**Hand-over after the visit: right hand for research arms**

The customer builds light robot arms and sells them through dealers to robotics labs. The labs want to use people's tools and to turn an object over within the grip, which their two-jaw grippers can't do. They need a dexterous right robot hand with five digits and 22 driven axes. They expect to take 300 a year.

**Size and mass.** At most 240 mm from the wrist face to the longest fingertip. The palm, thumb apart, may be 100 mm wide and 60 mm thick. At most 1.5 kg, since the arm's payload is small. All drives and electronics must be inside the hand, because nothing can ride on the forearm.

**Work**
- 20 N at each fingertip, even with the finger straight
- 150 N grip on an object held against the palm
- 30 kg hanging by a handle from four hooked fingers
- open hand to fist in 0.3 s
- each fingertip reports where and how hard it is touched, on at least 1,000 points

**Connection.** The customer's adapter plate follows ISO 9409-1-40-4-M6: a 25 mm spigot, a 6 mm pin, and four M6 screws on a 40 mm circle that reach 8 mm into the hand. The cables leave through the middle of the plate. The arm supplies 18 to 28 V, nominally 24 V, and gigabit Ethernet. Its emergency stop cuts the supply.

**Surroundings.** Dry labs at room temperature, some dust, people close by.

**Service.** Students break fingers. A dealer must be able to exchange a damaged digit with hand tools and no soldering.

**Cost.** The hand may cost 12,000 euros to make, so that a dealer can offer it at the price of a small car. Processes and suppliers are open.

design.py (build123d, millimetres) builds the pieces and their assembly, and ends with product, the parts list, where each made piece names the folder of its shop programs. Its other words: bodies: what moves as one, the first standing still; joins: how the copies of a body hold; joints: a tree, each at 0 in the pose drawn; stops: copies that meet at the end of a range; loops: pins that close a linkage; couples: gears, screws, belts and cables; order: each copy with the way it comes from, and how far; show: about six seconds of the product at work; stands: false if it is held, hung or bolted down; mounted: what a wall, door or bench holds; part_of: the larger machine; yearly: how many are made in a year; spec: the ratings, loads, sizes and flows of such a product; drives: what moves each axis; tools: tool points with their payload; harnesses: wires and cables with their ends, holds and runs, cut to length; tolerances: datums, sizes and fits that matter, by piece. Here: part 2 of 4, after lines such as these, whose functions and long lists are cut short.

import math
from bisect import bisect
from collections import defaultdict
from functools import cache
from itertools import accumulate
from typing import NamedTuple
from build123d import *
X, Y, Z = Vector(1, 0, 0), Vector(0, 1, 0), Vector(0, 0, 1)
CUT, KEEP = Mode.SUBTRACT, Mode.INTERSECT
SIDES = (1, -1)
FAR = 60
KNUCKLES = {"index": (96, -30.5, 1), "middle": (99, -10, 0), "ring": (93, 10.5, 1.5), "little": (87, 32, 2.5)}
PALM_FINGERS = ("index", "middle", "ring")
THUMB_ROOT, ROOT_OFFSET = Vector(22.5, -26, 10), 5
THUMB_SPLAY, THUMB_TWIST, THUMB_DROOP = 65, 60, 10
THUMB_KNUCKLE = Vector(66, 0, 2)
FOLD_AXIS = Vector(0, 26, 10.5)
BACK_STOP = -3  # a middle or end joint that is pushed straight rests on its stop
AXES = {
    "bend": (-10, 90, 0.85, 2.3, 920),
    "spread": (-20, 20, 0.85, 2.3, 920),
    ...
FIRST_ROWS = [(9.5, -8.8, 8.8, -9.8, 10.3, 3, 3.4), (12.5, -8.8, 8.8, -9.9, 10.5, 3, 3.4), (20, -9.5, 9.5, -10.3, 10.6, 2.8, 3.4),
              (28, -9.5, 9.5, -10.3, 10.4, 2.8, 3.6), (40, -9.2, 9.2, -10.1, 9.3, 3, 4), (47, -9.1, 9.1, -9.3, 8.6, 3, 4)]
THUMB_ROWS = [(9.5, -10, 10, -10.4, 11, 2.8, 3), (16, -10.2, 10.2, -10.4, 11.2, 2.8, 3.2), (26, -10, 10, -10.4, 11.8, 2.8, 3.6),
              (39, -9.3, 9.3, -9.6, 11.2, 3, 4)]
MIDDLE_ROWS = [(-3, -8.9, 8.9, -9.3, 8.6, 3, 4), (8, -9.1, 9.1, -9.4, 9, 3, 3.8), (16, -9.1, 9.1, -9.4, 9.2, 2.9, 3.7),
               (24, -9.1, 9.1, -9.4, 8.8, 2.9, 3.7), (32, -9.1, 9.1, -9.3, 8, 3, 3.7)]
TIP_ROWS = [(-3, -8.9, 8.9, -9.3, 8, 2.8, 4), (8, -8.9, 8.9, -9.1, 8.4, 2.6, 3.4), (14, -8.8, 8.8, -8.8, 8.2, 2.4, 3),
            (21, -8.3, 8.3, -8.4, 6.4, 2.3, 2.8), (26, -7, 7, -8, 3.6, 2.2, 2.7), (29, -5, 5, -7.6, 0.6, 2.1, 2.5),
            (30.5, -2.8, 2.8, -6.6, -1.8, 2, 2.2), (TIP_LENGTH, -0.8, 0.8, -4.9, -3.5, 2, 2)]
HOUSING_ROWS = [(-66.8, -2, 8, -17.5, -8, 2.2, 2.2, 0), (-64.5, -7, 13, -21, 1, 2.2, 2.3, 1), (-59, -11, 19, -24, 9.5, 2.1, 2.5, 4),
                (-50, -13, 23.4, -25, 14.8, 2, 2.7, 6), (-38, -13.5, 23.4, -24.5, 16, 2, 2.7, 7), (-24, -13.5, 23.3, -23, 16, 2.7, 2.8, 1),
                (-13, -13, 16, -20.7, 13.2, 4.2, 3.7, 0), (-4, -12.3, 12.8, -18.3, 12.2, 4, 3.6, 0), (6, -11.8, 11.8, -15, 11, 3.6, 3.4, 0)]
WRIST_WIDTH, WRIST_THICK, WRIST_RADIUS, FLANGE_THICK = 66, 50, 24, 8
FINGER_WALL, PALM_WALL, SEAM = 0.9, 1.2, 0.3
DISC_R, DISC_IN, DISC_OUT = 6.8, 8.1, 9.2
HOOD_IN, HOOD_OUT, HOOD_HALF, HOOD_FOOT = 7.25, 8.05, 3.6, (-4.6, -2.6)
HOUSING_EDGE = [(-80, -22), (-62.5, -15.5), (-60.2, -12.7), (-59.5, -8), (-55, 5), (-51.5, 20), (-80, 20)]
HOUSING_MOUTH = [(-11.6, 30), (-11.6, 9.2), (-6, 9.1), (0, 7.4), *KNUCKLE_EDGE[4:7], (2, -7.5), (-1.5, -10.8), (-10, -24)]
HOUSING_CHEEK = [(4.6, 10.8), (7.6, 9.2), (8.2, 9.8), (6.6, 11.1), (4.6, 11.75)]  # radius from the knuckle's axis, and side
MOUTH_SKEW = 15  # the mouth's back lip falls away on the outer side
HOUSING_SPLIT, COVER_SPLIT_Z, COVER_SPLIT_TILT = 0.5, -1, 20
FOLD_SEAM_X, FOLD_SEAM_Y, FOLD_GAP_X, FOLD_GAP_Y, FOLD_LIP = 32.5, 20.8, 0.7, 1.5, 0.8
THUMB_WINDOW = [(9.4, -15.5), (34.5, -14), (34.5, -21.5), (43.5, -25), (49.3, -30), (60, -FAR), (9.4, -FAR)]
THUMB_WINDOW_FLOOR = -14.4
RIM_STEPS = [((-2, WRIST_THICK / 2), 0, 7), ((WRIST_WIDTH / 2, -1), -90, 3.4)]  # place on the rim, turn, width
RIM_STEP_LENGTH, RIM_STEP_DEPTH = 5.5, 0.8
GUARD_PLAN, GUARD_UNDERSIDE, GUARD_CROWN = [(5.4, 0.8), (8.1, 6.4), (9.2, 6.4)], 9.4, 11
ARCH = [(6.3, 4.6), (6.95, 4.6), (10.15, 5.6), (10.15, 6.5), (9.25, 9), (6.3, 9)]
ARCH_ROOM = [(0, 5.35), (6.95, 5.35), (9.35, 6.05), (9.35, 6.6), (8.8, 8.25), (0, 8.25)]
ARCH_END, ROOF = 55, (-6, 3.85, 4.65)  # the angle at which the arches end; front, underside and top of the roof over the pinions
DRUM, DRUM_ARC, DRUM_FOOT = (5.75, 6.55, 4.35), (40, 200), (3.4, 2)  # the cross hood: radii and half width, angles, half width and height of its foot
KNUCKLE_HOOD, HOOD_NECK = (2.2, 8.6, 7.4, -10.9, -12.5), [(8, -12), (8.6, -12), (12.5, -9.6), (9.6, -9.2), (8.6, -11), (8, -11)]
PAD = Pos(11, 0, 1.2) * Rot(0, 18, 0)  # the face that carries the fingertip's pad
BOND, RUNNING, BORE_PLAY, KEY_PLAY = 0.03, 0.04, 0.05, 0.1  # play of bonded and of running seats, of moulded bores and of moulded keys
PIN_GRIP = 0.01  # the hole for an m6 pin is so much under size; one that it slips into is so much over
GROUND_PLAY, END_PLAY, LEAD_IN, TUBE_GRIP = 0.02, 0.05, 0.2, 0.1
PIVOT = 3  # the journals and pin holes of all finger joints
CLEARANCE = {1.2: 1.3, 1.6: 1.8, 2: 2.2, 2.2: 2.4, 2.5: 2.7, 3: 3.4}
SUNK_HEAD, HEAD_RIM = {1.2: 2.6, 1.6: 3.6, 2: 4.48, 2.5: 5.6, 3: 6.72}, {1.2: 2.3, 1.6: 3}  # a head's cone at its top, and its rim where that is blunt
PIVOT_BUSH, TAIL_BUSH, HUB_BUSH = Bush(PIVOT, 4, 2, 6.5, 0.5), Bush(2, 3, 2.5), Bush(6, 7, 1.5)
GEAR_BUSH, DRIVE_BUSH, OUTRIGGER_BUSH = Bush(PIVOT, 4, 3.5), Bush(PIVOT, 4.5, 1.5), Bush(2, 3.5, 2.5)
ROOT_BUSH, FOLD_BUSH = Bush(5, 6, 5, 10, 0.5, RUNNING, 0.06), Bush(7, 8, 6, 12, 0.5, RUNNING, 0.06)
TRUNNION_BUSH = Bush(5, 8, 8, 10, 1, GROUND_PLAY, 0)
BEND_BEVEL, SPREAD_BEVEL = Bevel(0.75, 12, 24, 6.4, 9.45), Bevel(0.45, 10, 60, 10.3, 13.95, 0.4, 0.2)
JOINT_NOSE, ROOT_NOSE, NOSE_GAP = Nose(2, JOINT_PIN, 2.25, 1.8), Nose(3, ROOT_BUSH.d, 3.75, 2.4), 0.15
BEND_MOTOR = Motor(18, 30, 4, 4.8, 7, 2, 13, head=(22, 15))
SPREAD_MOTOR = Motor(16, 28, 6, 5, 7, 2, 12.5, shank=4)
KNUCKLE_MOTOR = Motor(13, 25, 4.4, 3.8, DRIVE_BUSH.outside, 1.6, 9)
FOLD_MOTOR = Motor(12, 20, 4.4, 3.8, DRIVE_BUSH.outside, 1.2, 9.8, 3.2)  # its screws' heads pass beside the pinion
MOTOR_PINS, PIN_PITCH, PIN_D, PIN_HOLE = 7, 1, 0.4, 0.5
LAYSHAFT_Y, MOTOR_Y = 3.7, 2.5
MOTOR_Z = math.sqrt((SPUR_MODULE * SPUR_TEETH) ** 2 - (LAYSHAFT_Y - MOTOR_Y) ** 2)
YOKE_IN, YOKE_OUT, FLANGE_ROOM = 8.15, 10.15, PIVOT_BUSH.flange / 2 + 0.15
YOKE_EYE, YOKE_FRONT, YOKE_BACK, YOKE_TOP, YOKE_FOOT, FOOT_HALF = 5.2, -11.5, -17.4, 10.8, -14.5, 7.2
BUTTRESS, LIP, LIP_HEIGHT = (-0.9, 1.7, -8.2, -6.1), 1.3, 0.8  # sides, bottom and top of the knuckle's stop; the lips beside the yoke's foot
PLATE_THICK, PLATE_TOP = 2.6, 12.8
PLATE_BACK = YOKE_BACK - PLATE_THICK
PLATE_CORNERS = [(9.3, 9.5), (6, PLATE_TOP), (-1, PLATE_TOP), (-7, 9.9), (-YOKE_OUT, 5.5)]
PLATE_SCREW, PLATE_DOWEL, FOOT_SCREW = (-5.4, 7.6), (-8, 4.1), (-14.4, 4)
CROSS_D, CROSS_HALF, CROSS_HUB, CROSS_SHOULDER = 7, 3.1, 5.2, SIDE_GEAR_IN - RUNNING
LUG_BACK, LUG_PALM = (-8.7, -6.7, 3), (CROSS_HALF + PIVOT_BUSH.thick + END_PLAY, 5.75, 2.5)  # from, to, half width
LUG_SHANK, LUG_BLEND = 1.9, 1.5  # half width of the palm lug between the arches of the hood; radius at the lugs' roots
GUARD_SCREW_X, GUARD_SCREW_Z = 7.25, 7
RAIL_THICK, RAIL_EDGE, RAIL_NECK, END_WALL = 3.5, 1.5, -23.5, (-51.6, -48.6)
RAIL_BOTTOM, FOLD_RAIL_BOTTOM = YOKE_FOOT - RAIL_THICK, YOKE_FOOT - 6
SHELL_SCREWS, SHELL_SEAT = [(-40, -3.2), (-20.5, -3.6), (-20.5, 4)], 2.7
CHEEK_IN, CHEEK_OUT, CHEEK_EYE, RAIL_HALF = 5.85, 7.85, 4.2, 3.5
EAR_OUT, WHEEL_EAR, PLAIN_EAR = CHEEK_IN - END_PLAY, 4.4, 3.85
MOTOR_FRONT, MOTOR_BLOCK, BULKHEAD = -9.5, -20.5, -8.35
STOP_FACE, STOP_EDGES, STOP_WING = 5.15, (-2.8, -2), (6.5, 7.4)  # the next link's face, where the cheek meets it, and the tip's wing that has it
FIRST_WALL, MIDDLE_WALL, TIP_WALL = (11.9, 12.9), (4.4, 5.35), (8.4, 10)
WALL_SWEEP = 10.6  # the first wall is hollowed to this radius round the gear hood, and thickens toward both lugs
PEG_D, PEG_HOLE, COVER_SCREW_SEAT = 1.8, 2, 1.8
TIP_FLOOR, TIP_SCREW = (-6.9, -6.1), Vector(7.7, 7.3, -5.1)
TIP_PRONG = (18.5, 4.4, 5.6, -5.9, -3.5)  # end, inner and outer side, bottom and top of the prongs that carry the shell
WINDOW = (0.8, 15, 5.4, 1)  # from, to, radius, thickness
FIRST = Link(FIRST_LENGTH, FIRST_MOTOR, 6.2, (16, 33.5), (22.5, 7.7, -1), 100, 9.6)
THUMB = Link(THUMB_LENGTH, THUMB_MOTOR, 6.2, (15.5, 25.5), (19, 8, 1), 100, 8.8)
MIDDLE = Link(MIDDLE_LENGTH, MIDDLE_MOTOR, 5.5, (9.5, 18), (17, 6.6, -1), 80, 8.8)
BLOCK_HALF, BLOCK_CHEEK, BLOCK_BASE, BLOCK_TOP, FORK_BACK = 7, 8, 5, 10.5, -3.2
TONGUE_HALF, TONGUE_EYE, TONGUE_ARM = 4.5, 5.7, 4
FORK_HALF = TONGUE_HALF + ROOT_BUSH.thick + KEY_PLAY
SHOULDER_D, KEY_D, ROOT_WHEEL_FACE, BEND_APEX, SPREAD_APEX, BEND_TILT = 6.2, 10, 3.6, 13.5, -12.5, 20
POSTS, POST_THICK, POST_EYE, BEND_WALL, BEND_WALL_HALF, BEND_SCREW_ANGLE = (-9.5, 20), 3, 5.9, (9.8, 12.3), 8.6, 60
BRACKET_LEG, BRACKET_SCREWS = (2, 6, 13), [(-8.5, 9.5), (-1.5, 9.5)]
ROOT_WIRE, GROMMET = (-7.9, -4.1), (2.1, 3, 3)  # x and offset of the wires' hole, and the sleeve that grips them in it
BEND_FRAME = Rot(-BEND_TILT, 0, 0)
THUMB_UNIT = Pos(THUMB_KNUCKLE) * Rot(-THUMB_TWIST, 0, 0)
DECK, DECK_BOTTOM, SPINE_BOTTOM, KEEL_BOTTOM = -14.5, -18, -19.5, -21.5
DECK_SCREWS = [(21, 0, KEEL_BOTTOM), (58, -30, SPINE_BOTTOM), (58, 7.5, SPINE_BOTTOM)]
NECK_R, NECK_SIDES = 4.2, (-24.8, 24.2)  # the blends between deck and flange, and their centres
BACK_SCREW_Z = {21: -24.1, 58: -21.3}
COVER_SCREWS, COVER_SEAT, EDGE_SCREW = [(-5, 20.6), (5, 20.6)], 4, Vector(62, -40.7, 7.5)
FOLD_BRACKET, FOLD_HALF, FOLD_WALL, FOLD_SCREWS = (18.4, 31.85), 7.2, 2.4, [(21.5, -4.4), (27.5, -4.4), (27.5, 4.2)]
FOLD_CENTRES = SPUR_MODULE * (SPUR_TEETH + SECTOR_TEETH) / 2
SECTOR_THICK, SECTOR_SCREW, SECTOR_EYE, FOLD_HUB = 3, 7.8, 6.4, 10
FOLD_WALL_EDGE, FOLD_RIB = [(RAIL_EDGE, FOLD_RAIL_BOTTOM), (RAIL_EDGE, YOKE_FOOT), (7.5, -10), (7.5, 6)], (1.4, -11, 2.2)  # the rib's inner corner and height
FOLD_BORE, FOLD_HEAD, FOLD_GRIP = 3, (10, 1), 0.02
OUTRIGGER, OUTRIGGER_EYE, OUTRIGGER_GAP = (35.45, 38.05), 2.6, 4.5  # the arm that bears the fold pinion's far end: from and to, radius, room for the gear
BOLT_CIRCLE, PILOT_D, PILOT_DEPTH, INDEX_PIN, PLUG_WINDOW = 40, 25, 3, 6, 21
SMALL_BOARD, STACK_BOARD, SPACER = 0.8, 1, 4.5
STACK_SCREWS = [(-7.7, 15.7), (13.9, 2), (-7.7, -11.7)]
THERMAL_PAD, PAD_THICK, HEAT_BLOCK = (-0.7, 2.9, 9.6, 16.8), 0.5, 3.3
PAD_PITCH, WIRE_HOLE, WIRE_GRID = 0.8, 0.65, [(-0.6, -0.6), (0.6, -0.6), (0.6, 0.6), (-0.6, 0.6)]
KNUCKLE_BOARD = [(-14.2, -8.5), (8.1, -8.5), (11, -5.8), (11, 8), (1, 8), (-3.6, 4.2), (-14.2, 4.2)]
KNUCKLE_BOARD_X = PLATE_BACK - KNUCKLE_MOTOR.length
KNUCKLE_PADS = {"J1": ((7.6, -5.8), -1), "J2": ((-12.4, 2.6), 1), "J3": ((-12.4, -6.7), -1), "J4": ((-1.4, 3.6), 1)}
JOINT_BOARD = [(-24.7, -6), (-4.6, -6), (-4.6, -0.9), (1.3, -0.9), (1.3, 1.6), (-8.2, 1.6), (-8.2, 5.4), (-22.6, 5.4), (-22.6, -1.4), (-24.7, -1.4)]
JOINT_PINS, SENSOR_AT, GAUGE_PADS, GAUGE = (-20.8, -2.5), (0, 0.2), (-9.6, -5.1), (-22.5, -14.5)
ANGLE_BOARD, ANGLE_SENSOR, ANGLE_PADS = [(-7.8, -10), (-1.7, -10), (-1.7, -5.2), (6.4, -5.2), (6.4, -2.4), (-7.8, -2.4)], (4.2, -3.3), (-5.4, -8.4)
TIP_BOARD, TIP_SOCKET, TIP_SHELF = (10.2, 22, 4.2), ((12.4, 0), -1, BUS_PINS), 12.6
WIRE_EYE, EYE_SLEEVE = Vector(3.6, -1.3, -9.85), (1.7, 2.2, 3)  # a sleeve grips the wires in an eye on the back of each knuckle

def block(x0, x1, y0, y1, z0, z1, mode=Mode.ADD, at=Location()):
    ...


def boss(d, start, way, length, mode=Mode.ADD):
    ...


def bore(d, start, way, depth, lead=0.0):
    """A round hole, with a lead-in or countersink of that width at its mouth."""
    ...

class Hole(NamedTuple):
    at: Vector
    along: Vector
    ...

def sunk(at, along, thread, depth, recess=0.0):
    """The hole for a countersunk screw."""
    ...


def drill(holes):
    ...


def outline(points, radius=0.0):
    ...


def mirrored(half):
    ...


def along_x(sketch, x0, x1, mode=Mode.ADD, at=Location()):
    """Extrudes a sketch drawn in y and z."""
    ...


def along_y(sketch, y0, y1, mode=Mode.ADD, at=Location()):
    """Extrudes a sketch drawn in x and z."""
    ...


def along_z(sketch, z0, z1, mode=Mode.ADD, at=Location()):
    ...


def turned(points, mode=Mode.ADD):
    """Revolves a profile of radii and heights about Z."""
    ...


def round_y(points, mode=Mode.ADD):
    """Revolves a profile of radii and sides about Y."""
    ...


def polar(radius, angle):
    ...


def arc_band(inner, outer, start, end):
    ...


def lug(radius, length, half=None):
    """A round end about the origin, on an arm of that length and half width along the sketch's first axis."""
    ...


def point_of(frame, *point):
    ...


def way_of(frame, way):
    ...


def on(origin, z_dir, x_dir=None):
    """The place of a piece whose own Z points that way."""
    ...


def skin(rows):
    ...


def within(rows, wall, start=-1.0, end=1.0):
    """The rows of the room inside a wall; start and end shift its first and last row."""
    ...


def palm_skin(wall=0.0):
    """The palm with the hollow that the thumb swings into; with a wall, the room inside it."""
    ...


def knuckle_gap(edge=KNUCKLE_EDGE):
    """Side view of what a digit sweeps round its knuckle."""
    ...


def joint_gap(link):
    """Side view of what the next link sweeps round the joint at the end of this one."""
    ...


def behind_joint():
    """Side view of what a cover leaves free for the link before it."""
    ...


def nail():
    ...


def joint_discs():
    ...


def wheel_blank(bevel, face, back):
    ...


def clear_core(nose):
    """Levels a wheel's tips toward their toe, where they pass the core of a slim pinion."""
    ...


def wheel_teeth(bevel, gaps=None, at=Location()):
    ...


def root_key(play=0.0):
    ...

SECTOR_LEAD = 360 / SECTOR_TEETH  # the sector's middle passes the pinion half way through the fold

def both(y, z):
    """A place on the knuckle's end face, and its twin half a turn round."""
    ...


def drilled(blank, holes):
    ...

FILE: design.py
PLATE_HOLES = [
    *[Hole(Vector(YOKE_BACK, *at), -X, TAIL_BUSH.outside, PLATE_THICK, "ream", TAIL_BUSH.outside + 2 * LEAD_IN) for at in both(LAYSHAFT_Y, 0)],
    *[Hole(Vector(YOKE_BACK, *at), -X, KNUCKLE_MOTOR.pilot, PLATE_THICK, "ream") for at in both(MOTOR_Y, MOTOR_Z)],
    *[sunk((YOKE_BACK, *at), -X, 1.6, PLATE_THICK) for side in SIDES for at in both(MOTOR_Y + side * KNUCKLE_MOTOR.screw_circle / 2, MOTOR_Z)],
    *[Hole(Vector(YOKE_BACK, *at), -X, 2, PLATE_THICK, "tap") for at in both(*PLATE_SCREW)],
    *[Hole(Vector(YOKE_BACK, *at), -X, 2, PLATE_THICK, "ream") for at in both(*PLATE_DOWEL)],
]


def motor_plate_blank():
    with BuildPart() as part:
        along_x(outline(PLATE_CORNERS + [(-y, -z) for y, z in PLATE_CORNERS], 2.5), PLATE_BACK, YOKE_BACK)
    return part.part


@cache
def make_motor_plate():
    return drilled(motor_plate_blank(), PLATE_HOLES)


CROSS_HOLES = [Hole(Z * CROSS_HALF, -Z, PIVOT_BUSH.outside, 2 * CROSS_HALF, "ream"),
               Hole(Y * CROSS_SHOULDER, -Y, PIVOT - 2 * PIN_GRIP, 2 * CROSS_SHOULDER, "ream", PIVOT + 2 * LEAD_IN)]


def cross_blank():
    with BuildPart() as part:
        boss(CROSS_D, -Z * CROSS_HALF, Z, 2 * CROSS_HALF)
        boss(CROSS_HUB, -Y * CROSS_SHOULDER, Y, 2 * CROSS_SHOULDER)
    return part.part


@cache
def make_knuckle_cross():
    """The bend pin is pressed through its hub; its barrel holds the bushes of the spread axis."""
    return drilled(cross_blank(), CROSS_HOLES)


GUARD_HOLES = [sunk((GUARD_SCREW_X, 0, GUARD_CROWN), -Z, 1.2, GUARD_CROWN, GUARD_CROWN - GUARD_SCREW_Z)]


@cache
def make_knuckle_guard():
    half, underside = GUARD_PLAN[1][1], GUARD_UNDERSIDE
    with BuildPart() as part:
        with BuildSketch(Plane.YZ):
            with BuildLine():
                Polyline((half, underside + 0.8), (half, underside), (-half, underside), (-half, underside + 0.8))
                ThreePointArc((-half, underside + 0.8), (0, GUARD_CROWN), (half, underside + 0.8))
            make_face()
        extrude(amount=GUARD_PLAN[-1][0])
        along_z(outline([(x, -y) for x, y in GUARD_PLAN] + GUARD_PLAN[::-1], 0.5), 0, FAR, KEEP)
        boss(4.1, (GUARD_SCREW_X, 0, LUG_PALM[1]), Z, underside + 0.8 - LUG_PALM[1])
        drill(GUARD_HOLES)
    return part.part


@cache
def make_gear_hood():
    """A roof over a knuckle's pinions and sensors, and an arch over each ring and side gear; it stands on the yoke's arms."""
    front, underside, top = ROOF
    with BuildPart() as part:
        for side in SIDES:
            round_y([(r, side * y) for r, y in ARCH])
        along_y(arc_band(0, FAR, ARCH_END, 180), -FAR, FAR, KEEP)
        block(YOKE_FRONT, front, -YOKE_IN, YOKE_IN, underside, top)
        block(-FAR, FAR, -FAR, FAR, -FAR, underside, CUT)
        for side in SIDES:
            round_y([(r, side * y) for r, y in ARCH_ROOM], CUT)
            block(-FAR, FAR, side * (YOKE_IN - END_PLAY), side * FAR, 0, YOKE_EYE, CUT)
    return part.part


@cache
def make_cross_hood():
    """A drum that turns with the cross under the roof, and shuts the way between the arches."""
    inner, outer, half = DRUM
    wide, high = DRUM_FOOT
    with BuildPart() as part:
        along_y(arc_band(inner, outer, *DRUM_ARC), -half, half)
        block(-inner - SEAM, -CROSS_HUB / 3, -wide, wide, -high, high)
        add(cross_blank(), mode=CUT)
        for spread in AXES["spread"][:2]:
            along_z(lug(LUG_PALM[2] + SEAM, outer + 1, LUG_SHANK + SEAM), CROSS_HALF, FAR, CUT, Rot(0, 0, spread))
    return part.part


# ---------------------------------------------------------------- Phalanges
def cheek_outline(length):
    """A rail with its eye, whose nose is the joint's stop."""
    heel, toe = (point_of(Rot(0, 0, BACK_STOP), STOP_FACE, edge, 0) for edge in STOP_EDGES)
    with BuildSketch() as sketch:
        add(lug(CHEEK_EYE, -length, RAIL_HALF))
        Polygon(polar(CHEEK_EYE, -66), (heel.X, heel.Y), (toe.X, toe.Y), (toe.X, 0), polar(CHEEK_EYE, 32), align=None)
    return sketch.sketch


def rails(link, start):
    """The two rails that end in the eyes of the next joint, and the bulkhead that holds its motor and pinion."""
    joint, step = Pos(link.length, 0, 0), CHEEK_IN + PIVOT_BUSH.thick
    for side in SIDES:
        along_y(cheek_outline(link.length - start), side * CHEEK_IN, side * CHEEK_OUT, at=joint)
    block(MOTOR_FRONT, BULKHEAD, -CHEEK_IN, CHEEK_IN, -RAIL_HALF, RAIL_HALF, at=joint)
    block(-FLANGE_ROOM, FAR, -step, step, -FAR, FAR, CUT, joint)


def rail_holes(link):
    holes = [Hole(Vector(link.length, CHEEK_OUT, 0), -Y, PIVOT_BUSH.outside, 2 * CHEEK_OUT, "ream"),
             Hole(X * (link.length + BULKHEAD), -X, PIVOT_BUSH.outside, BULKHEAD - MOTOR_FRONT, "ream")]
    for side in SIDES:
        holes.append(sunk((link.length + BULKHEAD, side * link.motor.screw_circle / 2, 0), -X, link.motor.screw, BULKHEAD - MOTOR_FRONT))
        holes += [Hole(Vector(x, side * CHEEK_OUT, 0), Y * -side, PEG_HOLE, 2.5) for x in link.pegs]
    return holes


def ears(end):
    along_y(lug(RAIL_HALF, end), WHEEL_EAR, EAR_OUT)
    along_y(lug(RAIL_HALF, end), -EAR_OUT, -PLAIN_EAR)


def pin_hole(at, along, depth):
    return Hole(at, along, PIVOT, depth, "ream", PIVOT + 2 * LEAD_IN)


EAR_HOLES = [pin_hole(Y * EAR_OUT, -Y, EAR_OUT - WHEEL_EAR), pin_hole(Y * -EAR_OUT, Y, EAR_OUT - PLAIN_EAR)]
PIN_LUG_HOLES = [pin_hole(Z * LUG_BACK[0], Z, LUG_BACK[1] - LUG_BACK[0]), pin_hole(Z * LUG_PALM[1], -Z, LUG_PALM[1] - LUG_PALM[0])]
LUG_HOLES = [*PIN_LUG_HOLES, Hole(Vector(GUARD_SCREW_X, 0, LUG_PALM[1]), -Z, 1.2, 2.2, "tap"), Hole(WIRE_EYE - X, X, EYE_SLEEVE[1] - TUBE_GRIP, 2)]


def knuckle_throat():
    """Side view of the room between a first frame's lugs."""
    with BuildSketch() as sketch:
        with Locations((FIRST_WALL[0] - WALL_SWEEP, 0)):
            Circle(WALL_SWEEP)
        add(outline(rectangle(-FAR, FAR, LUG_BACK[1], LUG_PALM[0])), mode=KEEP)
        fillet(sketch.vertices().sort_by(Axis.Y)[:2] + sketch.vertices().sort_by(Axis.Y)[-2:], LUG_BLEND)
    return sketch.sketch


def first_frame_blank(link):
    (bottom, floor, half), (ceiling, top, eye) = LUG_BACK, LUG_PALM
    with BuildSketch() as wall:
        add(mirrored([(half, bottom), (half, floor), (CHEEK_OUT, -RAIL_HALF), (CHEEK_OUT, RAIL_HALF), (CHEEK_IN, top)]))
        fillet(wall.vertices().group_by(Axis.Y)[1], LUG_BLEND)
    with BuildPart() as part:
        along_x(wall.sketch, FIRST_WALL[1] / 2, FIRST_WALL[1] + LUG_BLEND)
        for side in SIDES:
            along_y(outline(rectangle(FIRST_WALL[1], FAR, side * RAIL_HALF, side * FAR), LUG_BLEND), -FAR, FAR, CUT)
        bore(2 * WALL_SWEEP, (FIRST_WALL[0] - WALL_SWEEP, -FAR / 2, 0), Y, FAR)
        along_z(lug(half, FIRST_WALL[1]), bottom, 0)
        along_z(lug(eye, FIRST_WALL[1], LUG_SHANK), 0, top)
        along_y(knuckle_throat(), -FAR, FAR, CUT)
        rails(link, FIRST_WALL[1])
        room = link.motor.d / 2 + 0.15
        along_z(outline(rectangle(FIRST_WALL[1], link.length + MOTOR_BLOCK + 0.2, -room, room), room - CHEEK_IN), -FAR, FAR, CUT)
        along_x(lug(1.65, 2), -1, 1, at=Pos(WIRE_EYE) * Rot(90, 0, 0))
    return part.part


def drilled_frame(blank, link, holes):
    with BuildPart() as part:
        add(blank)
        drill(rail_holes(link) + holes)
        # The countersinks of the motor's screws run out in the rails
        for side in SIDES:
            mouth, r = Vector(link.length + BULKHEAD, side * link.motor.screw_circle / 2, 0), SUNK_HEAD[link.motor.screw] / 2
            add(Solid.make_cone(r, r + 1, 1, Plane(mouth, z_dir=X)), mode=CUT)
    return part.part


@cache
def make_finger_first_frame():
    return drilled_frame(first_frame_blank(FIRST), FIRST, LUG_HOLES)


@cache
def make_thumb_first_frame():
    return drilled_frame(first_frame_blank(THUMB), THUMB, LUG_HOLES)


def middle_frame_blank():
    start, lap, room = STOP_FACE, 8, MIDDLE.motor.d / 2 + 0.15
    with BuildPart() as part:
        rails(MIDDLE, start)
        ears(MIDDLE_WALL[1])
        block(*MIDDLE_WALL, -EAR_OUT, EAR_OUT, -2, RAIL_HALF)
        for side in SIDES:
            block(start, lap, side * room, side * CHEEK_IN, -RAIL_HALF, RAIL_HALF)
    return part.part


@cache
def make_finger_middle_frame():
    return drilled_frame(middle_frame_blank(), MIDDLE, EAR_HOLES)


# A reamer scatters more than a grinder, so the tip's soft ears are reamed under size
TIP_HOLES = [*[hole._replace(d=PIVOT - PIN_GRIP) for hole in EAR_HOLES],
             *[Hole(Vector(TIP_SCREW.X, side * EAR_OUT, TIP_SCREW.Z), Y * -side, 1.6, 2.6, "tap") for side in SIDES]]


def tip_frame_blank():
    end, inner, outer, low, high = TIP_PRONG
    with BuildPart() as part:
        ears(TIP_WALL[1])
        block(*TIP_WALL, -EAR_OUT, EAR_OUT, -1.5, RAIL_HALF)
        for side in SIDES:
            block(5.9, TIP_WALL[1], side * 3.2, side * EAR_OUT, TIP_FLOOR[0], -1.5)
            block(STOP_FACE, STOP_WING[0], side * EAR_OUT, side * STOP_WING[1], STOP_EDGES[0], 0)
            block(TIP_WALL[1], end, side * inner, side * outer, low, high)
        block(TIP_WALL[0], TIP_SHELF, -3.6, 3.6, *TIP_FLOOR)
    return part.part


@cache
def make_fingertip_frame():
    return drilled(tip_frame_blank(), TIP_HOLES)


# ---------------------------------------------------------------- Covers of the digits
def round_the_joint():
    """Ends a cover at its own joint: room for the hoods, and a disc on each side."""
    along_y(behind_joint(), -FAR, FAR, CUT)
    boss(2 * (HOOD_OUT + 0.25), -Y * (HOOD_HALF + SEAM), Y, 2 * (HOOD_HALF + SEAM), CUT)
    boss(2 * (DISC_R - FINGER_WALL), -Y * DISC_IN, Y, 2 * DISC_IN, CUT)
    joint_discs()


def knuckle_hood():
    """It shields the wires where they enter the finger."""
    start, end, half, edge, crown = KNUCKLE_HOOD
    with BuildPart() as part:
        with BuildSketch(Plane.YZ.offset(start)):
            with BuildLine():
                for wall in (0, FINGER_WALL):
                    ThreePointArc((-half, edge + wall), (0, crown + wall), (half, edge + wall))
                for side in SIDES:
                    Line((side * half, edge), (side * half, edge + FINGER_WALL))
            make_face()
        extrude(amount=end - start)
        along_z(outline(rectangle(start, end, -half, half), 1.5), -FAR, 0, KEEP)
        along_y(outline(HOOD_NECK), -HOOD_HALF, HOOD_HALF)
    return part.part


@cache
def phalanx_cover(link):
    rows = {FIRST: FIRST_ROWS, THUMB: THUMB_ROWS, MIDDLE: MIDDLE_ROWS}[link]
    joint = Pos(link.length, 0, 0)
    x, z, head = link.screw
    with BuildPart() as room:
        add(skin(within(rows, FINGER_WALL)))
        along_y(lug(2.4, 5), -FAR, FAR, CUT, Pos(x, 0, z) * Rot(0, -90, 0))
        block(DISC_R, FAR, -FAR, FAR, -2, FINGER_WALL, CUT, joint * Rot(0, -link.crease, 0))
        for side in SIDES:
            for peg in link.pegs:
                boss(3.6, (peg, side * CHEEK_OUT, 0), Y * side, 5, CUT)
    with BuildPart() as part:
        add(skin(rows))
        if link is MIDDLE:
            boss(2 * DISC_R, -Y * DISC_IN, Y, 2 * DISC_IN)
        add(room.part, mode=CUT)
        along_y(joint_gap(link), -FAR, FAR, CUT, joint)
        block(0, link.length, -CHEEK_OUT, CHEEK_OUT, -RAIL_HALF - 0.15, RAIL_HALF + 0.15, CUT)
        boss(link.motor.d + 0.4, (0, 0, 0), X, link.length + MOTOR_FRONT + 0.2, CUT)
        bore(2 * HOOD_IN, X * link.length, Y, CHEEK_IN)  # room for the wheel
        if link is MIDDLE:
            round_the_joint()
        if link is FIRST:
            Sphere(math.hypot(*ARCH[4]) + SEAM, mode=CUT)
            add(knuckle_hood())
        # The seat of the back hood
        block(*HOOD_FOOT, -HOOD_HALF, HOOD_HALF, -9.1, -HOOD_OUT, at=joint)
        block(HOOD_FOOT[0] - 0.1, 0, -HOOD_HALF - 0.1, HOOD_HALF + 0.1, -HOOD_OUT, 0, CUT, joint)
        for side in SIDES:
            for peg in link.pegs:
                boss(PEG_D, (peg, side * CHEEK_OUT, 0), Y * -side, 1.3)
        bore(CLEARANCE[1.6], (x, 0, z), Y * head, FAR)
        bore(3.4, (x, head * COVER_SCREW_SEAT, z), Y * head, FAR)
        bore(1.25, (x, 0, z), Y * -head, 4.8)
    return part.part


def half_of(whole, side, plane=Plane.ZX):
    with BuildPart() as part:
        add(whole)
        split(bisect_by=plane, keep=Keep.TOP if side > 0 else Keep.BOTTOM)
    return part.part


@cache
def make_finger_first_cover_outer():
    return half_of(phalanx_cover(FIRST), 1)


@cache
def make_finger_first_cover_inner():
    return half_of(phalanx_cover(FIRST), -1)


@cache
def make_finger_middle_cover_outer():
    return half_of(phalanx_cover(MIDDLE), 1)


@cache
def make_finger_middle_cover_inner():
    return half_of(phalanx_cover(MIDDLE), -1)


@cache
def make_thumb_cover_outer():
    return half_of(phalanx_cover(THUMB), 1)


@cache
def make_thumb_cover_inner():
    return half_of(phalanx_cover(THUMB), -1)


def hood(start, end, foot):
    """A soft flap over a joint's gears; the next link slides over it, and it gives way to a knock."""
    with BuildSketch(Plane.XZ) as side:
        add(arc_band(HOOD_IN, HOOD_OUT, start, end))
        Polygon(*foot, align=None)
    with BuildPart() as part:
        extrude(side.sketch, HOOD_HALF, both=True, taper=0.6)
    return part.part


@cache
def make_back_hood():
    return hood(-90, -50, rectangle(HOOD_FOOT[0], 0, -HOOD_OUT, -HOOD_IN))


@cache
def make_crease_hood():
    return hood(-51, 0, rectangle(HOOD_IN, 11, -0.8, 0))


def window_outline(margin=0.0):
    start, end, radius, _ = WINDOW
    return Pos(end - radius, 0) * lug(radius + margin, start - end + radius - margin)


TIP_SHELL_HOLES = [sunk((TIP_SCREW.X, side * 10, TIP_SCREW.Z), Y * -side, 1.6, 5, 10 - TIP_SCREW.Y) for side in SIDES]


@cache
def make_fingertip_shell():
    """The back of the fingertip with its nail, and the deck that carries window and pad; it slides onto the frame's prongs."""
    end, inner, outer, low, high = TIP_PRONG
    with BuildPart() as room:
        add(skin(within(TIP_ROWS[:5], FINGER_WALL, end=0)))
        block(-FINGER_WALL, FAR, -FAR, FAR, -WINDOW[3] - 0.8, FAR, CUT, PAD)
        for side in SIDES:
            boss(4.4, (TIP_SCREW.X, side * EAR_OUT, TIP_SCREW.Z), Y * side, 5, CUT)
            block(TIP_WALL[1] + 3, end, side * (inner + 0.1), side * FAR, -FAR, FAR, CUT)
    with BuildPart() as part:
        add(skin(TIP_ROWS))
        nail()
        boss(2 * DISC_R, -Y * DISC_IN, Y, 2 * DISC_IN)
        add(room.part, mode=CUT)
        block(0, FAR, -FAR, FAR, 0, FAR, CUT, PAD)
        along_z(window_outline(0.1), -WINDOW[3], 0, CUT, PAD)
        along_z(window_outline(-0.7), -WINDOW[3] - 1, 0, CUT, PAD)
        block(0, TIP_WALL[1] + 0.1, -EAR_OUT - 0.05, EAR_OUT + 0.05, TIP_FLOOR[0] - 0.1, RAIL_HALF, CUT)
        block(0, end + SEAM, -outer - KEY_PLAY, outer + KEY_PLAY, low - KEY_PLAY, high, CUT)
        block(0, STOP_WING[0] + SEAM, -STOP_WING[1] - 0.2, STOP_WING[1] + 0.2, STOP_EDGES[0] - 0.05, 0.2, CUT)
        round_the_joint()
        drill(TIP_SHELL_HOLES)
    return part.part


@cache
def make_fingertip_window():
    with BuildPart() as part:
        along_z(window_outline(), 0, WINDOW[3])
    return part.part


@cache
def make_fingertip_pad():
    """Clear silicone under a white skin, which the camera watches from inside."""
    with BuildPart() as part:
        add(PAD.inverse() * skin(TIP_ROWS))
        block(0, FAR, -FAR, FAR, 0, FAR, KEEP)
    return part.part


# ---------------------------------------------------------------- Thumb root and metacarpals
SPREAD_SECTOR = Pos(0, -ROOT_OFFSET, SPREAD_APEX) * Rot(0, 0, -THUMB_SPLAY)
BRACKET_ENDS = (POSTS[0] - POST_THICK, POSTS[1] + POST_THICK)
SHOULDERS = (POSTS[0] + PIVOT_BUSH.thick + END_PLAY, BEND_APEX - ROOT_NOSE.half - END_PLAY)
BLOCK_HOLES = [Hole(Vector(0, -ROOT_OFFSET, BLOCK_CHEEK), -Z, ROOT_BUSH.d - PIN_GRIP, 2 * BLOCK_CHEEK, "ream", ROOT_BUSH.d + 2 * LEAD_IN),
               pin_hole(X * SHOULDERS[0], X, 3)]

def root_block_blank(stock=0.0):
    """A fork between a pin and a trunnion; its far cheek runs out into the sector that the spread pinion walks on."""
    with BuildPart() as sector:
        wheel_blank(SPREAD_BEVEL, -BLOCK_CHEEK - SPREAD_APEX, -FORK_HALF - SPREAD_APEX)
        clear_core(ROOT_NOSE)
        along_z(arc_band(0, 20, -38, 38), 0, 10, KEEP)
        # Room for the wheel that grinds the trunnion
        block(SHOULDERS[1] - KEY_PLAY, FAR, -FAR, FAR, -FAR, FAR, CUT, SPREAD_SECTOR.inverse())
    with BuildPart() as part:
        boss(TRUNNION_BUSH.d + 2 * stock, (0, 0, 0), X, BRACKET_ENDS[1] + TRUNNION_BUSH.thick / 2)
        chamfer(part.edges().sort_by(Axis.X)[-1], 0.3 + stock)
        boss(SHOULDER_D, X * SHOULDERS[0], X, SHOULDERS[1] - SHOULDERS[0])
        along_z(outline([(-BLOCK_HALF, BLOCK_BASE), (-BLOCK_HALF, -BLOCK_TOP), (BLOCK_HALF, -BLOCK_TOP), (BLOCK_HALF, BLOCK_BASE)], 1.5), -BLOCK_CHEEK, BLOCK_CHEEK)
        along_x(root_key(), BLOCK_HALF, BEND_APEX - ROOT_WHEEL_FACE)
        add(SPREAD_SECTOR * sector.part)
        wheel_teeth(SPREAD_BEVEL, range(-5, 6), SPREAD_SECTOR)
        block(-BLOCK_HALF, BLOCK_HALF, -BLOCK_TOP, FORK_BACK, -FORK_HALF, FORK_HALF, CUT)
        boss(2 * (TONGUE_EYE + SEAM), (0, -ROOT_OFFSET, -FORK_HALF), Z, 2 * FORK_HALF, CUT)
        bore(2.4, (0, 0.5, BLOCK_CHEEK), -Z, 2)
    return part.part


@cache
def make_thumb_root_block():
    with BuildPart() as part:
        add(root_block_blank())
        drill(BLOCK_HOLES)
        add(Solid.make_cone(1.4, 0, 0.85, Plane(BLOCK_HOLES[1].at + X * BLOCK_HOLES[1].depth, z_dir=X)), mode=CUT)
    return part.part


def motor_holes(motor, seat, wall):
    """Pilot bore and screw holes in a wall for the motor whose face lies at seat."""
    way = way_of(seat, Z)
    return [Hole(point_of(seat, 0, 0, -wall), way, motor.pilot, wall, "ream"),
            *[sunk(point_of(seat, side * motor.screw_circle / 2, 0, -wall), way, motor.screw, wall) for side in SIDES]]


BEND_SEAT = BEND_FRAME * on((BEND_APEX, BEND_WALL[1], 0), Y, -X) * Rot(0, 0, BEND_SCREW_ANGLE)
BRACKET_FOOT = DECK - THUMB_ROOT.Z
BEND_MOTOR_HOLES = motor_holes(BEND_MOTOR, BEND_SEAT, BEND_WALL[1] - BEND_WALL[0])
BRACKET_HOLES = [
    Hole(X * BRACKET_ENDS[0], X, PIVOT_BUSH.outside, POST_THICK, "ream"),
    Hole(X * BRACKET_ENDS[1], -X, TRUNNION_BUSH.outside + BOND, POST_THICK, "ream", TRUNNION_BUSH.outside + 0.6),
    *BEND_MOTOR_HOLES,
    Hole(point_of(BEND_FRAME, ROOT_WIRE[0], BEND_WALL[0], ROOT_WIRE[1]), way_of(BEND_FRAME, Y), GROMMET[1] - TUBE_GRIP, 7),
    *[Hole(Vector(*at, BRACKET_FOOT), Z, 3, 8, "blind tap") for at in BRACKET_SCREWS],
]


def thumb_bracket_blank():
    end, near, far = BRACKET_LEG
    knee, hip = point_of(BEND_FRAME, 0, BEND_WALL[0], -BEND_WALL_HALF), point_of(BEND_FRAME, 0, BEND_WALL[1], 0)
    with BuildPart() as part:
        block(*BRACKET_ENDS, *BEND_WALL, -BEND_WALL_HALF, BEND_WALL_HALF, at=BEND_FRAME)
        for post, outer in zip(POSTS, BRACKET_ENDS):
            along_x(post_outline(), post, outer, at=BEND_FRAME)
        # This slot lets the trunnion in; the gears push across it
        along_x(lug(TRUNNION_BUSH.d / 2 + 0.15, -10), POSTS[1], BRACKET_ENDS[1], CUT, BEND_FRAME)
        along_x(outline([(knee.Y, knee.Z), (near, BRACKET_FOOT), (far, BRACKET_FOOT), (hip.Y, hip.Z)]), BRACKET_ENDS[0], end)
    return part.part


def post_outline():
    """An eye on a web that widens to the wall."""
    lean = math.degrees(math.atan2(BEND_WALL_HALF, BEND_WALL[0]) + math.acos(POST_EYE / math.hypot(BEND_WALL_HALF, BEND_WALL[0])))
    with BuildSketch() as sketch:
        Circle(POST_EYE)
        Polygon(polar(POST_EYE, -lean), (BEND_WALL[0], -BEND_WALL_HALF), (BEND_WALL[0], BEND_WALL_HALF), polar(POST_EYE, lean), align=None)
    return sketch.sketch


@cache
def make_thumb_bracket():
    return drilled(thumb_bracket_blank(), BRACKET_HOLES)


def foot_seat(bottom, at=Location()):
    """A pad with a cross groove, which squares a yoke and takes its spread torque."""
    block(YOKE_BACK - LIP, YOKE_FRONT + LIP, -FOOT_HALF, FOOT_HALF, bottom, YOKE_FOOT + LIP_HEIGHT, at=at)
    block(YOKE_BACK - KEY_PLAY / 2, YOKE_FRONT + KEY_PLAY / 2, -FOOT_HALF, FOOT_HALF, YOKE_FOOT, 0, CUT, at)


def knuckle_rail(bottom):
    """The bar under a knuckle's motors; it is narrow where the finger's wires lie slack."""
    with BuildSketch() as plan:
        Polygon((END_WALL[0], -FOOT_HALF), (YOKE_FRONT, -FOOT_HALF), (YOKE_FRONT, FOOT_HALF), (RAIL_NECK, FOOT_HALF),
                (RAIL_NECK - 2, RAIL_EDGE), (END_WALL[0], RAIL_EDGE), align=None)
        fillet(plan.vertices().sort_by_distance((RAIL_NECK, RAIL_EDGE, 0))[0], 6.2)
    along_z(plan.sketch, bottom, YOKE_FOOT)
    foot_seat(bottom)


def foot_holes(bottom, knuckle=(0, 0, 0)):
    """For the two screws into a yoke, from an underside at that level below its knuckle."""
    return [sunk(Vector(knuckle) + Vector(FOOT_SCREW[0], side * FOOT_SCREW[1], bottom), Z, 2.5, YOKE_FOOT - bottom, RAIL_BOTTOM - bottom) for side in SIDES]


def shell_taps(bottom):
    return [Hole(Vector(*at, bottom), Z, 2, YOKE_FOOT - bottom, "tap") for at in SHELL_SCREWS]


HINGE = THUMB_UNIT.inverse()  # the thumb's spread axis, seen from its knuckle
SPREAD_SEAT = HINGE * on((THUMB_KNUCKLE.X + END_WALL[1], 0, SPREAD_APEX), X, Y)
SPREAD_MOTOR_HOLES = motor_holes(SPREAD_MOTOR, SPREAD_SEAT, END_WALL[1] - END_WALL[0])
THUMB_FRAME_HOLES = [
    *foot_holes(RAIL_BOTTOM),
    *shell_taps(RAIL_BOTTOM),
    *SPREAD_MOTOR_HOLES,
    Hole(point_of(HINGE, 0, 0, TONGUE_HALF), way_of(HINGE, -Z), ROOT_BUSH.outside, 2 * TONGUE_HALF, "ream", ROOT_BUSH.outside + 0.6),
]


def thumb_frame_blank():
    motor = Vector(SPREAD_SEAT.position.Y, SPREAD_SEAT.position.Z)
    with BuildSketch() as wall:
        with Locations(motor):
            Circle(9)
        Polygon((-FOOT_HALF, RAIL_BOTTOM), (RAIL_EDGE, RAIL_BOTTOM), tuple(motor + Vector(polar(9, -81))), tuple(motor + Vector(polar(9, 72))),
                (0.2, 6.7), (-5.7, -3.4), (-FOOT_HALF, YOKE_FOOT), align=None)
        # The thumb's wires pass through this bay
        with Locations((-8.2, -9)):
            Circle(4.3, mode=CUT)
    with BuildPart() as part:
        knuckle_rail(RAIL_BOTTOM)
        along_x(wall.sketch, *END_WALL)
        along_z(lug(TONGUE_EYE, THUMB_KNUCKLE.X + END_WALL[0], TONGUE_ARM), -TONGUE_HALF, TONGUE_HALF, at=HINGE)
    return part.part


@cache
def make_thumb_frame():
    return drilled(thumb_frame_blank(), THUMB_FRAME_HOLES)


FOLD_EYE = Vector(END_WALL[0], FOLD_AXIS.Y - KNUCKLES["little"][1], FOLD_AXIS.Z - KNUCKLES["little"][2])
SECTOR_SEAT = on(FOLD_EYE - X * SECTOR_THICK, X, -Z) * Rot(0, 0, -SECTOR_LEAD)
FOLD_NOTCH, NOTCH_R = FOLD_EYE + Vector(0, -1, -FOLD_CENTRES), OUTRIGGER_EYE + 1  # with the palm flat, its bottom rests on the outrigger
FOLD_FRAME_HOLES = [
    *foot_holes(FOLD_RAIL_BOTTOM),
    *shell_taps(FOLD_RAIL_BOTTOM)[:2],
    Hole(SECTOR_SEAT.position, X, FOLD_BUSH.d - FOLD_GRIP, SECTOR_THICK + END_WALL[1] - END_WALL[0], "ream", FOLD_BUSH.d + 0.4),
    Hole(point_of(SECTOR_SEAT, SECTOR_SCREW, 0, SECTOR_THICK), X, 2, 3, "tap"),
]


def fold_frame_blank():
    eye = Vector(FOLD_EYE.Y, FOLD_EYE.Z)
    with BuildSketch() as wall:
        with Locations(eye):
            Circle(SECTOR_EYE)
        Polygon((-FOOT_HALF, YOKE_FOOT), (-FOOT_HALF, FOLD_RAIL_BOTTOM), *FOLD_WALL_EDGE,
                tuple(eye + Vector(polar(SECTOR_EYE, 53))), tuple(eye + Vector(polar(SECTOR_EYE, 194))), align=None)
        with Locations((FOLD_NOTCH.Y, FOLD_NOTCH.Z)):
            add(lug(NOTCH_R, -10), mode=CUT)
    # The rib stiffens the wall beside and below the sector and its pinion
    with BuildSketch() as rib:
        add(wall.sketch)
        add(outline(rectangle(-FAR, FOLD_RIB[0], FOLD_RIB[1], FAR), 2.2), mode=CUT)
    with BuildPart() as part:
        knuckle_rail(FOLD_RAIL_BOTTOM)
        along_x(wall.sketch, *END_WALL)
        along_x(rib.sketch, END_WALL[0] - FOLD_RIB[2], END_WALL[0])
        boss(FOLD_HUB, FOLD_EYE, -X, SECTOR_THICK)
    return part.part


@cache
def make_fold_frame():
    return drilled(fold_frame_blank(), FOLD_FRAME_HOLES)


FOLD_SEAT = on((FOLD_BRACKET[1] - FOLD_WALL, 0, -FOLD_CENTRES), -X, Z)
FOLD_FOOT = DECK - FOLD_AXIS.Z
FOLD_MOTOR_HOLES = motor_holes(FOLD_MOTOR, FOLD_SEAT, FOLD_WALL)[1:]
FOLD_BRACKET_HOLES = [
    Hole(X * FOLD_BRACKET[0], X, FOLD_BUSH.outside, FOLD_BRACKET[1] - FOLD_BRACKET[0], "ream", FOLD_BUSH.outside + 0.6),
    Hole(Vector(FOLD_BRACKET[0], 0, -FOLD_CENTRES), X, FOLD_MOTOR.d + 0.4, FOLD_BRACKET[1] - FOLD_BRACKET[0] - FOLD_WALL, "seat"),
    Hole(Vector(FOLD_BRACKET[0], 0, -FOLD_CENTRES), X, FOLD_MOTOR.pilot, FOLD_BRACKET[1] - FOLD_BRACKET[0], "ream"),
    Hole(Vector(FOLD_BRACKET[0], 0, -FOLD_CENTRES), X, OUTRIGGER_BUSH.outside, OUTRIGGER[1] - FOLD_BRACKET[0], "ream"),
    *[Hole(Vector(*at, FOLD_FOOT), Z, 2.5, 3.3, "blind tap") for at in FOLD_SCREWS],
]


def fold_bracket_blank():
    eye = 6.4
    with BuildSketch() as section:
        Circle(eye)
        Polygon((-FOLD_HALF, FOLD_FOOT), (FOLD_HALF, FOLD_FOOT), (FOLD_HALF, -12), polar(eye, 4), polar(eye, 176), (-FOLD_HALF, -12), align=None)
    with BuildPart() as part:
        along_x(section.sketch, *FOLD_BRACKET)
        along_x(lug(OUTRIGGER_EYE, -FOLD_HALF), FOLD_BRACKET[1], OUTRIGGER[1], at=Pos(0, 0, -FOLD_CENTRES))
        along_z(outline(rectangle(FOLD_BRACKET[1], OUTRIGGER[0], -OUTRIGGER_GAP, FAR), 1.6), -FAR, 0, CUT)
    return part.part


@cache
def make_fold_bracket():
    return drilled(fold_bracket_blank(), FOLD_BRACKET_HOLES + FOLD_MOTOR_HOLES)


FOLD_SHAFT_X = FOLD_BRACKET[0] - FOLD_BUSH.thick - BORE_PLAY
FOLD_SHAFT_LENGTH = KNUCKLES["little"][0] + END_WALL[1] - FOLD_SHAFT_X


@cache
def make_fold_shaft():
    """Hollow for the little finger's wires, and without a step where it is bent; its end is pressed flush with the fold frame's wall."""
    r, head, end = FOLD_BUSH.d / 2, FOLD_HEAD[0] / 2, FOLD_SHAFT_LENGTH
    with BuildPart() as part:
        turned([(FOLD_BORE / 2, -FOLD_HEAD[1]), (head, -FOLD_HEAD[1]), (head, 0), (r, 0), (r, end - 0.3), (r - 0.3, end), (FOLD_BORE / 2, end)])
    return part.part


# ---------------------------------------------------------------- Palm
FINGER_FOOT_HOLES = {name: foot_holes(DECK_BOTTOM - KNUCKLES[name][2], KNUCKLES[name]) for name in PALM_FINGERS}
THUMB_FOOT_HOLES = [sunk((THUMB_ROOT.X + x, THUMB_ROOT.Y + y, SPINE_BOTTOM), Z, 3, DECK - SPINE_BOTTOM) for x, y in BRACKET_SCREWS]
FOLD_FOOT_HOLES = [sunk((x, FOLD_AXIS.Y + y, DECK_BOTTOM), Z, 2.5, DECK - DECK_BOTTOM) for x, y in FOLD_SCREWS]
PALM_FRAME_HOLES = [
    *sum(FINGER_FOOT_HOLES.values(), []),
    *THUMB_FOOT_HOLES,
    *FOLD_FOOT_HOLES,
    *[Hole(Vector(at), Z, 2, DECK - at[2], "tap") for at in DECK_SCREWS],
    Hole(Vector(0, 0, 0), X, PILOT_D, PILOT_DEPTH, "seat"),
    Hole(Vector(0, -BOLT_CIRCLE / 2, 0), X, INDEX_PIN, FLANGE_THICK, "ream", INDEX_PIN + 0.6),
    *[Hole(Vector(0, *polar(BOLT_CIRCLE / 2, 45 + 90 * k)), X, 6, FLANGE_THICK + 2, "blind tap", 6.4) for k in range(4)],
    *[Hole(Vector(0, *at), X, CLEARANCE[2.2], FLANGE_THICK) for at in COVER_SCREWS],
    *[Hole(Vector(0, *at), X, 4.8, COVER_SEAT, "seat") for at in COVER_SCREWS],
    *[Hole(Vector(0, *at), X, CLEARANCE[2], PILOT_DEPTH) for at in STACK_SCREWS],
    *[Hole(Vector(PILOT_DEPTH, *at), X, 2, FLANGE_THICK - PILOT_DEPTH, "tap") for at in STACK_SCREWS],
]


def wrist_flange():
    with BuildSketch() as rim:
        RectangleRounded(WRIST_WIDTH, WRIST_THICK, WRIST_RADIUS)
    with BuildSketch() as steps:
        for at, turn, width in RIM_STEPS:
            with Locations(Pos(at) * Rot(0, 0, turn) * Pos(0, 2 - RIM_STEP_DEPTH)):
                RectangleRounded(width, 4, 1.6)
    along_x(rim.sketch, 0, FLANGE_THICK)
    along_x(steps.sketch, 0, RIM_STEP_LENGTH, CUT)
    bore(PLUG_WINDOW, (0, 0, 0), X, FLANGE_THICK)


def palm_frame_blank():
    """Wrist flange and deck are one piece: no joint lies in the way of the hand's loads, or of its heat, into the arm."""
    (x1, y1), (x2, y2), (x3, y3) = ((KNUCKLES[name][0] + YOKE_FRONT + LIP, KNUCKLES[name][1]) for name in PALM_FINGERS)
    front = [(x3, y3 + FOOT_HALF), (x3, y3 - FOOT_HALF - 1), (x2, y2 + FOOT_HALF + 1), (x2, y2 - FOOT_HALF - 1), (x1, y1 + FOOT_HALF + 1), (x1, y1 - FOOT_HALF)]
    deck = [(FLANGE_THICK / 2, -18.6), (FLANGE_THICK / 2, 6.8), (24.8, 33.5), (FOLD_BRACKET[1], 33.5), (FOLD_BRACKET[1], y3 + FOOT_HALF), *front, (64, y1 - FOOT_HALF), (36, -26)]
    spine = [(FLANGE_THICK / 2, -18.6), (FLANGE_THICK / 2, 15), (64, 15), (64, -33), (56, -33), (36, -25)]
    with BuildPart() as part:
        along_z(outline(deck, 2.2), DECK_BOTTOM, DECK)
        along_z(outline([(FLANGE_THICK, NECK_SIDES[0]), (FLANGE_THICK + NECK_R, NECK_SIDES[0]), (13.2, -20), (16, 21.2), (FLANGE_THICK + NECK_R, NECK_SIDES[1]),
                         (FLANGE_THICK, NECK_SIDES[1])]), DECK_BOTTOM, DECK)
        for y in NECK_SIDES:
            bore(2 * NECK_R, (FLANGE_THICK + NECK_R, y, KEEL_BOTTOM), Z, DECK - KEEL_BOTTOM)
        along_z(outline(spine, 2.2), SPINE_BOTTOM, DECK_BOTTOM)
        block(FLANGE_THICK, 26, -11, 11, KEEL_BOTTOM, SPINE_BOTTOM)
        wrist_flange()
        for name in PALM_FINGERS:
            x, y, z = KNUCKLES[name]
            foot_seat(DECK_BOTTOM - z, Pos(x, y, z))
            # Room for the slack of the finger's wires
            along_z(outline(rectangle(x - 44, x - 21, y + 3, y + 12), 3.2), KEEL_BOTTOM, DECK, CUT)
    return part.part


@cache
def make_palm_frame():
    return drilled(palm_frame_blank(), PALM_FRAME_HOLES)


@cache
def make_heat_block():
    """Bonded to the flange with heat-conducting epoxy, it reaches up to the converter."""
    with BuildPart() as part:
        block(*THERMAL_PAD, 0, HEAT_BLOCK)
    return part.part


# ---------------------------------------------------------------- Covers of palm and thumb
COVER_SPLIT = Plane(Pos(0, 0, COVER_SPLIT_Z) * Rot(-COVER_SPLIT_TILT, 0, 0))


@cache
def palm_shell():
    """The wall round the whole palm, with the bosses that its screws pass."""
    little = Vector(KNUCKLES["little"])
    with BuildPart() as room:
        add(palm_skin(PALM_WALL))
        for at in DECK_SCREWS:
            boss(7, at, -Z, 10, CUT)
        for x, y in SHELL_SCREWS[:2]:
            boss(6.4, little + Vector(x, y, FOLD_RAIL_BOTTOM), -Z, 10, CUT)
            block(x - 1, x + 1, -FOOT_HALF, 20, FOLD_RAIL_BOTTOM, -FAR, CUT, Pos(little))
        for at in COVER_SCREWS:
            along_x(lug(2.3, 6), 0, 15.5, CUT, Pos(0, *at) * Rot(90, 0, 0))
        # Ribs lead the grip from the palm into the motor plates
        for knuckle in KNUCKLES.values():
            block(KNUCKLE_BOARD_X + 2, YOKE_BACK, MOTOR_Y - 1.5, MOTOR_Y + 1.5, PLATE_TOP, FAR, CUT, Pos(knuckle))
    with BuildPart() as part:
        add(palm_skin())
        add(room.part, mode=CUT)
        centres = [y for _, y, _ in KNUCKLES.values()]
        edges = [-FAR, *[(a + b) / 2 for a, b in zip(centres, centres[1:])], FAR]
        for (x, _, z), y0, y1 in zip(KNUCKLES.values(), edges, edges[1:]):
            along_y(knuckle_gap(), y0 - 1.5, y1 + 1.5, CUT, Pos(x, 0, z))
        # Room for the yokes' eyes and the deck's front edge
        for x, y, z in (KNUCKLES[name] for name in PALM_FINGERS):
            boss(2 * (YOKE_EYE + SEAM), (x, y - YOKE_OUT - 0.2, z), Y, 2 * (YOKE_OUT + 0.2), CUT)
            block(x + YOKE_BACK, x + YOKE_FRONT + LIP + 0.2, y - FOOT_HALF - 1.2, y + FOOT_HALF + 1.2, DECK_BOTTOM - 0.1, 0, CUT)
    return part.part


@cache
def fixed_shell():
    with BuildPart() as under_lip:
        add(palm_skin(FOLD_LIP))
        block(FOLD_SEAM_X, 2 * FAR, FOLD_SEAM_Y - 2, FAR, 0, FAR, KEEP)
    with BuildPart() as part:
        add(palm_shell())
        block(FOLD_SEAM_X, 2 * FAR, FOLD_SEAM_Y, FAR, -FAR, FAR, CUT)
        add(under_lip.part, mode=CUT)
        along_z(outline(THUMB_WINDOW, 1), THUMB_WINDOW_FLOOR, FAR, CUT)
    return part.part


BACK_COVER_HOLES = [sunk((x, y, BACK_SCREW_Z[x] - 2), Z, 2, 8, 2)._replace(d=2.4) for x, y, _ in DECK_SCREWS]  # ISO 273 medium, for a printed cover
EDGE_TAB = (EDGE_SCREW.X - 3, EDGE_SCREW.X + 3, EDGE_SCREW.Y + 1.1)  # from, to, outer face


@cache
def make_palm_cover():
    x0, x1, face = EDGE_TAB
    with BuildPart() as tab:
        block(x0, x1, face, face + 3.6, EDGE_SCREW.Z - 2, FAR)
        add(palm_skin(FOLD_LIP), mode=KEEP)
    with BuildPart() as part:
        add(half_of(fixed_shell(), 1, COVER_SPLIT))
        add(tab.part)
        bore(1.25, EDGE_SCREW, Y, 7)
        for at in COVER_SCREWS:
            bore(1.7, (FLANGE_THICK, *at), X, 6.5)
    return part.part


@cache
def make_back_cover():
    x0, x1, face = EDGE_TAB
    with BuildPart() as part:
        add(half_of(fixed_shell(), -1, COVER_SPLIT))
        boss(4.6, EDGE_SCREW, Y, face - EDGE_SCREW.Y)
        block(x0 - SEAM, x1 + SEAM, face, 0, 0, FAR, CUT)
        bore(CLEARANCE[1.6], EDGE_SCREW, Y, 3)
        bore(3.4, EDGE_SCREW, -Y, 5)
        drill(BACK_COVER_HOLES)
    return part.part


HOUSING_HOLES = [sunk((x, y, RAIL_BOTTOM - SHELL_SEAT - 8), Z, 2, 12, 8) for x, y in SHELL_SCREWS]
FOLD_SHELL_HOLES = [sunk((x, y, FOLD_RAIL_BOTTOM - SHELL_SEAT - 8), Z, 2, 12, 8) for x, y in SHELL_SCREWS[:2]]


@cache
def make_fold_shell():
    with BuildPart() as part:
        add(palm_shell())
        block(FOLD_SEAM_X + FOLD_GAP_X, 2 * FAR, FOLD_SEAM_Y + FOLD_GAP_Y, FAR, -FAR, FAR, KEEP)
        drill([hole._replace(at=hole.at + Vector(KNUCKLES["little"])) for hole in FOLD_SHELL_HOLES])
    return part.part


HOUSING_SCREWS, HOUSING_SEAT = [(-56, -20.6), (-33, -20.8)], 4


@cache
def thumb_housing():
    with BuildPart() as room:
        add(skin(within(HOUSING_ROWS[1:], PALM_WALL, start=0)))
        for x, y in SHELL_SCREWS:
            boss(6.4, (x, y, RAIL_BOTTOM), -Z, 10, CUT)
        for x, z in HOUSING_SCREWS:
            along_y(lug(2.4, 6), -FAR, FAR, CUT, Pos(x, 0, z) * Rot(0, 90, 0))
            boss(6.4, (x, HOUSING_SEAT - 1.5, z), Y, FAR, CUT)
    with BuildPart() as part:
        add(skin(HOUSING_ROWS))
        add(room.part, mode=CUT)
        along_y(knuckle_gap(), 0, FAR, CUT)
        along_y(knuckle_gap(HOUSING_MOUTH), -FAR, FAR, CUT)
        along_y(knuckle_gap(HOUSING_MOUTH[-3:]), -5, FAR, CUT, Rot(0, 0, MOUTH_SKEW))
        along_y(outline(HOUSING_EDGE), -FAR, FAR, CUT)
        # Domed cheeks that slip into the thumb's cover when it spreads
        for side in SIDES:
            with BuildSketch(Plane.XY.rotated((0, 110, 0))):
                with BuildLine():
                    root, lip, *dome = [(r, side * y) for r, y in HOUSING_CHEEK]
                    Polyline(dome[-1], root, lip, dome[0])
                    ThreePointArc(*dome)
                make_face()
            revolve(axis=Axis.Y.reverse(), revolution_arc=205)
        # Room for the root block and its sector
        boss(20, point_of(HINGE, 0, 0, -10.5), way_of(HINGE, Z), 19.5, CUT)
        along_z(arc_band(0, 14.3, -60, 110), -10.5, -4.6, CUT, HINGE)
        closed = HINGE * Rot(0, 0, THUMB_SPLAY + AXES["thumb root spread"][0])
        boss(2 * (POST_EYE + SEAM), point_of(closed, 10, ROOT_OFFSET, 0), way_of(closed, X), BRACKET_ENDS[1] + TRUNNION_BUSH.thick + SEAM - 10, CUT)
        drill(HOUSING_HOLES)
        for x, z in HOUSING_SCREWS:
            bore(CLEARANCE[2.2], (x, HOUSING_SPLIT, z), Y, FAR)
            bore(4.6, (x, HOUSING_SEAT, z), Y, FAR)
            bore(1.7, (x, HOUSING_SPLIT, z), -Y, 6.6)
    return part.part


@cache
def make_thumb_shell_inner():
    return half_of(thumb_housing(), -1, Plane.ZX.offset(HOUSING_SPLIT))


@cache
def make_thumb_shell_outer():
    return half_of(thumb_housing(), 1, Plane.ZX.offset(HOUSING_SPLIT))


# ---------------------------------------------------------------- Bare boards
PIN_ROW = [(k - (MOTOR_PINS - 1) / 2) * PIN_PITCH for k in range(MOTOR_PINS)]


def rectangle(x0, x1, y0, y1):
    return [(x0, y0), (x1, y0), (x1, y1), (x0, y1)]


def bare_board(corners, radius, thickness, holes=()):
    with BuildPart() as part:
        along_z(outline(corners, radius), 0, thickness)
        for x, y, d in holes:
            bore(d, (x, y, 0), Z, thickness)
    return part.part


@cache
def make_knuckle_board():
    pins = [(side * MOTOR_Z + along, 0, PIN_HOLE) for side in SIDES for along in PIN_ROW]
    wires = [(at[0] + x, at[1] + y, WIRE_HOLE) for at, _ in KNUCKLE_PADS.values() for x, y in WIRE_GRID]
    return bare_board(KNUCKLE_BOARD, 1, SMALL_BOARD, pins + wires)


@cache
def make_angle_board():
    return bare_board(ANGLE_BOARD, 0.5, SMALL_BOARD)


@cache
def make_joint_board():
    return bare_board(JOINT_BOARD, 0.5, SMALL_BOARD, [(JOINT_PINS[0] + along, JOINT_PINS[1], PIN_HOLE) for along in PIN_ROW])


@cache
def make_fingertip_board():
    return bare_board(rectangle(*TIP_BOARD[:2], -TIP_BOARD[2], TIP_BOARD[2]), 1, SMALL_BOARD)
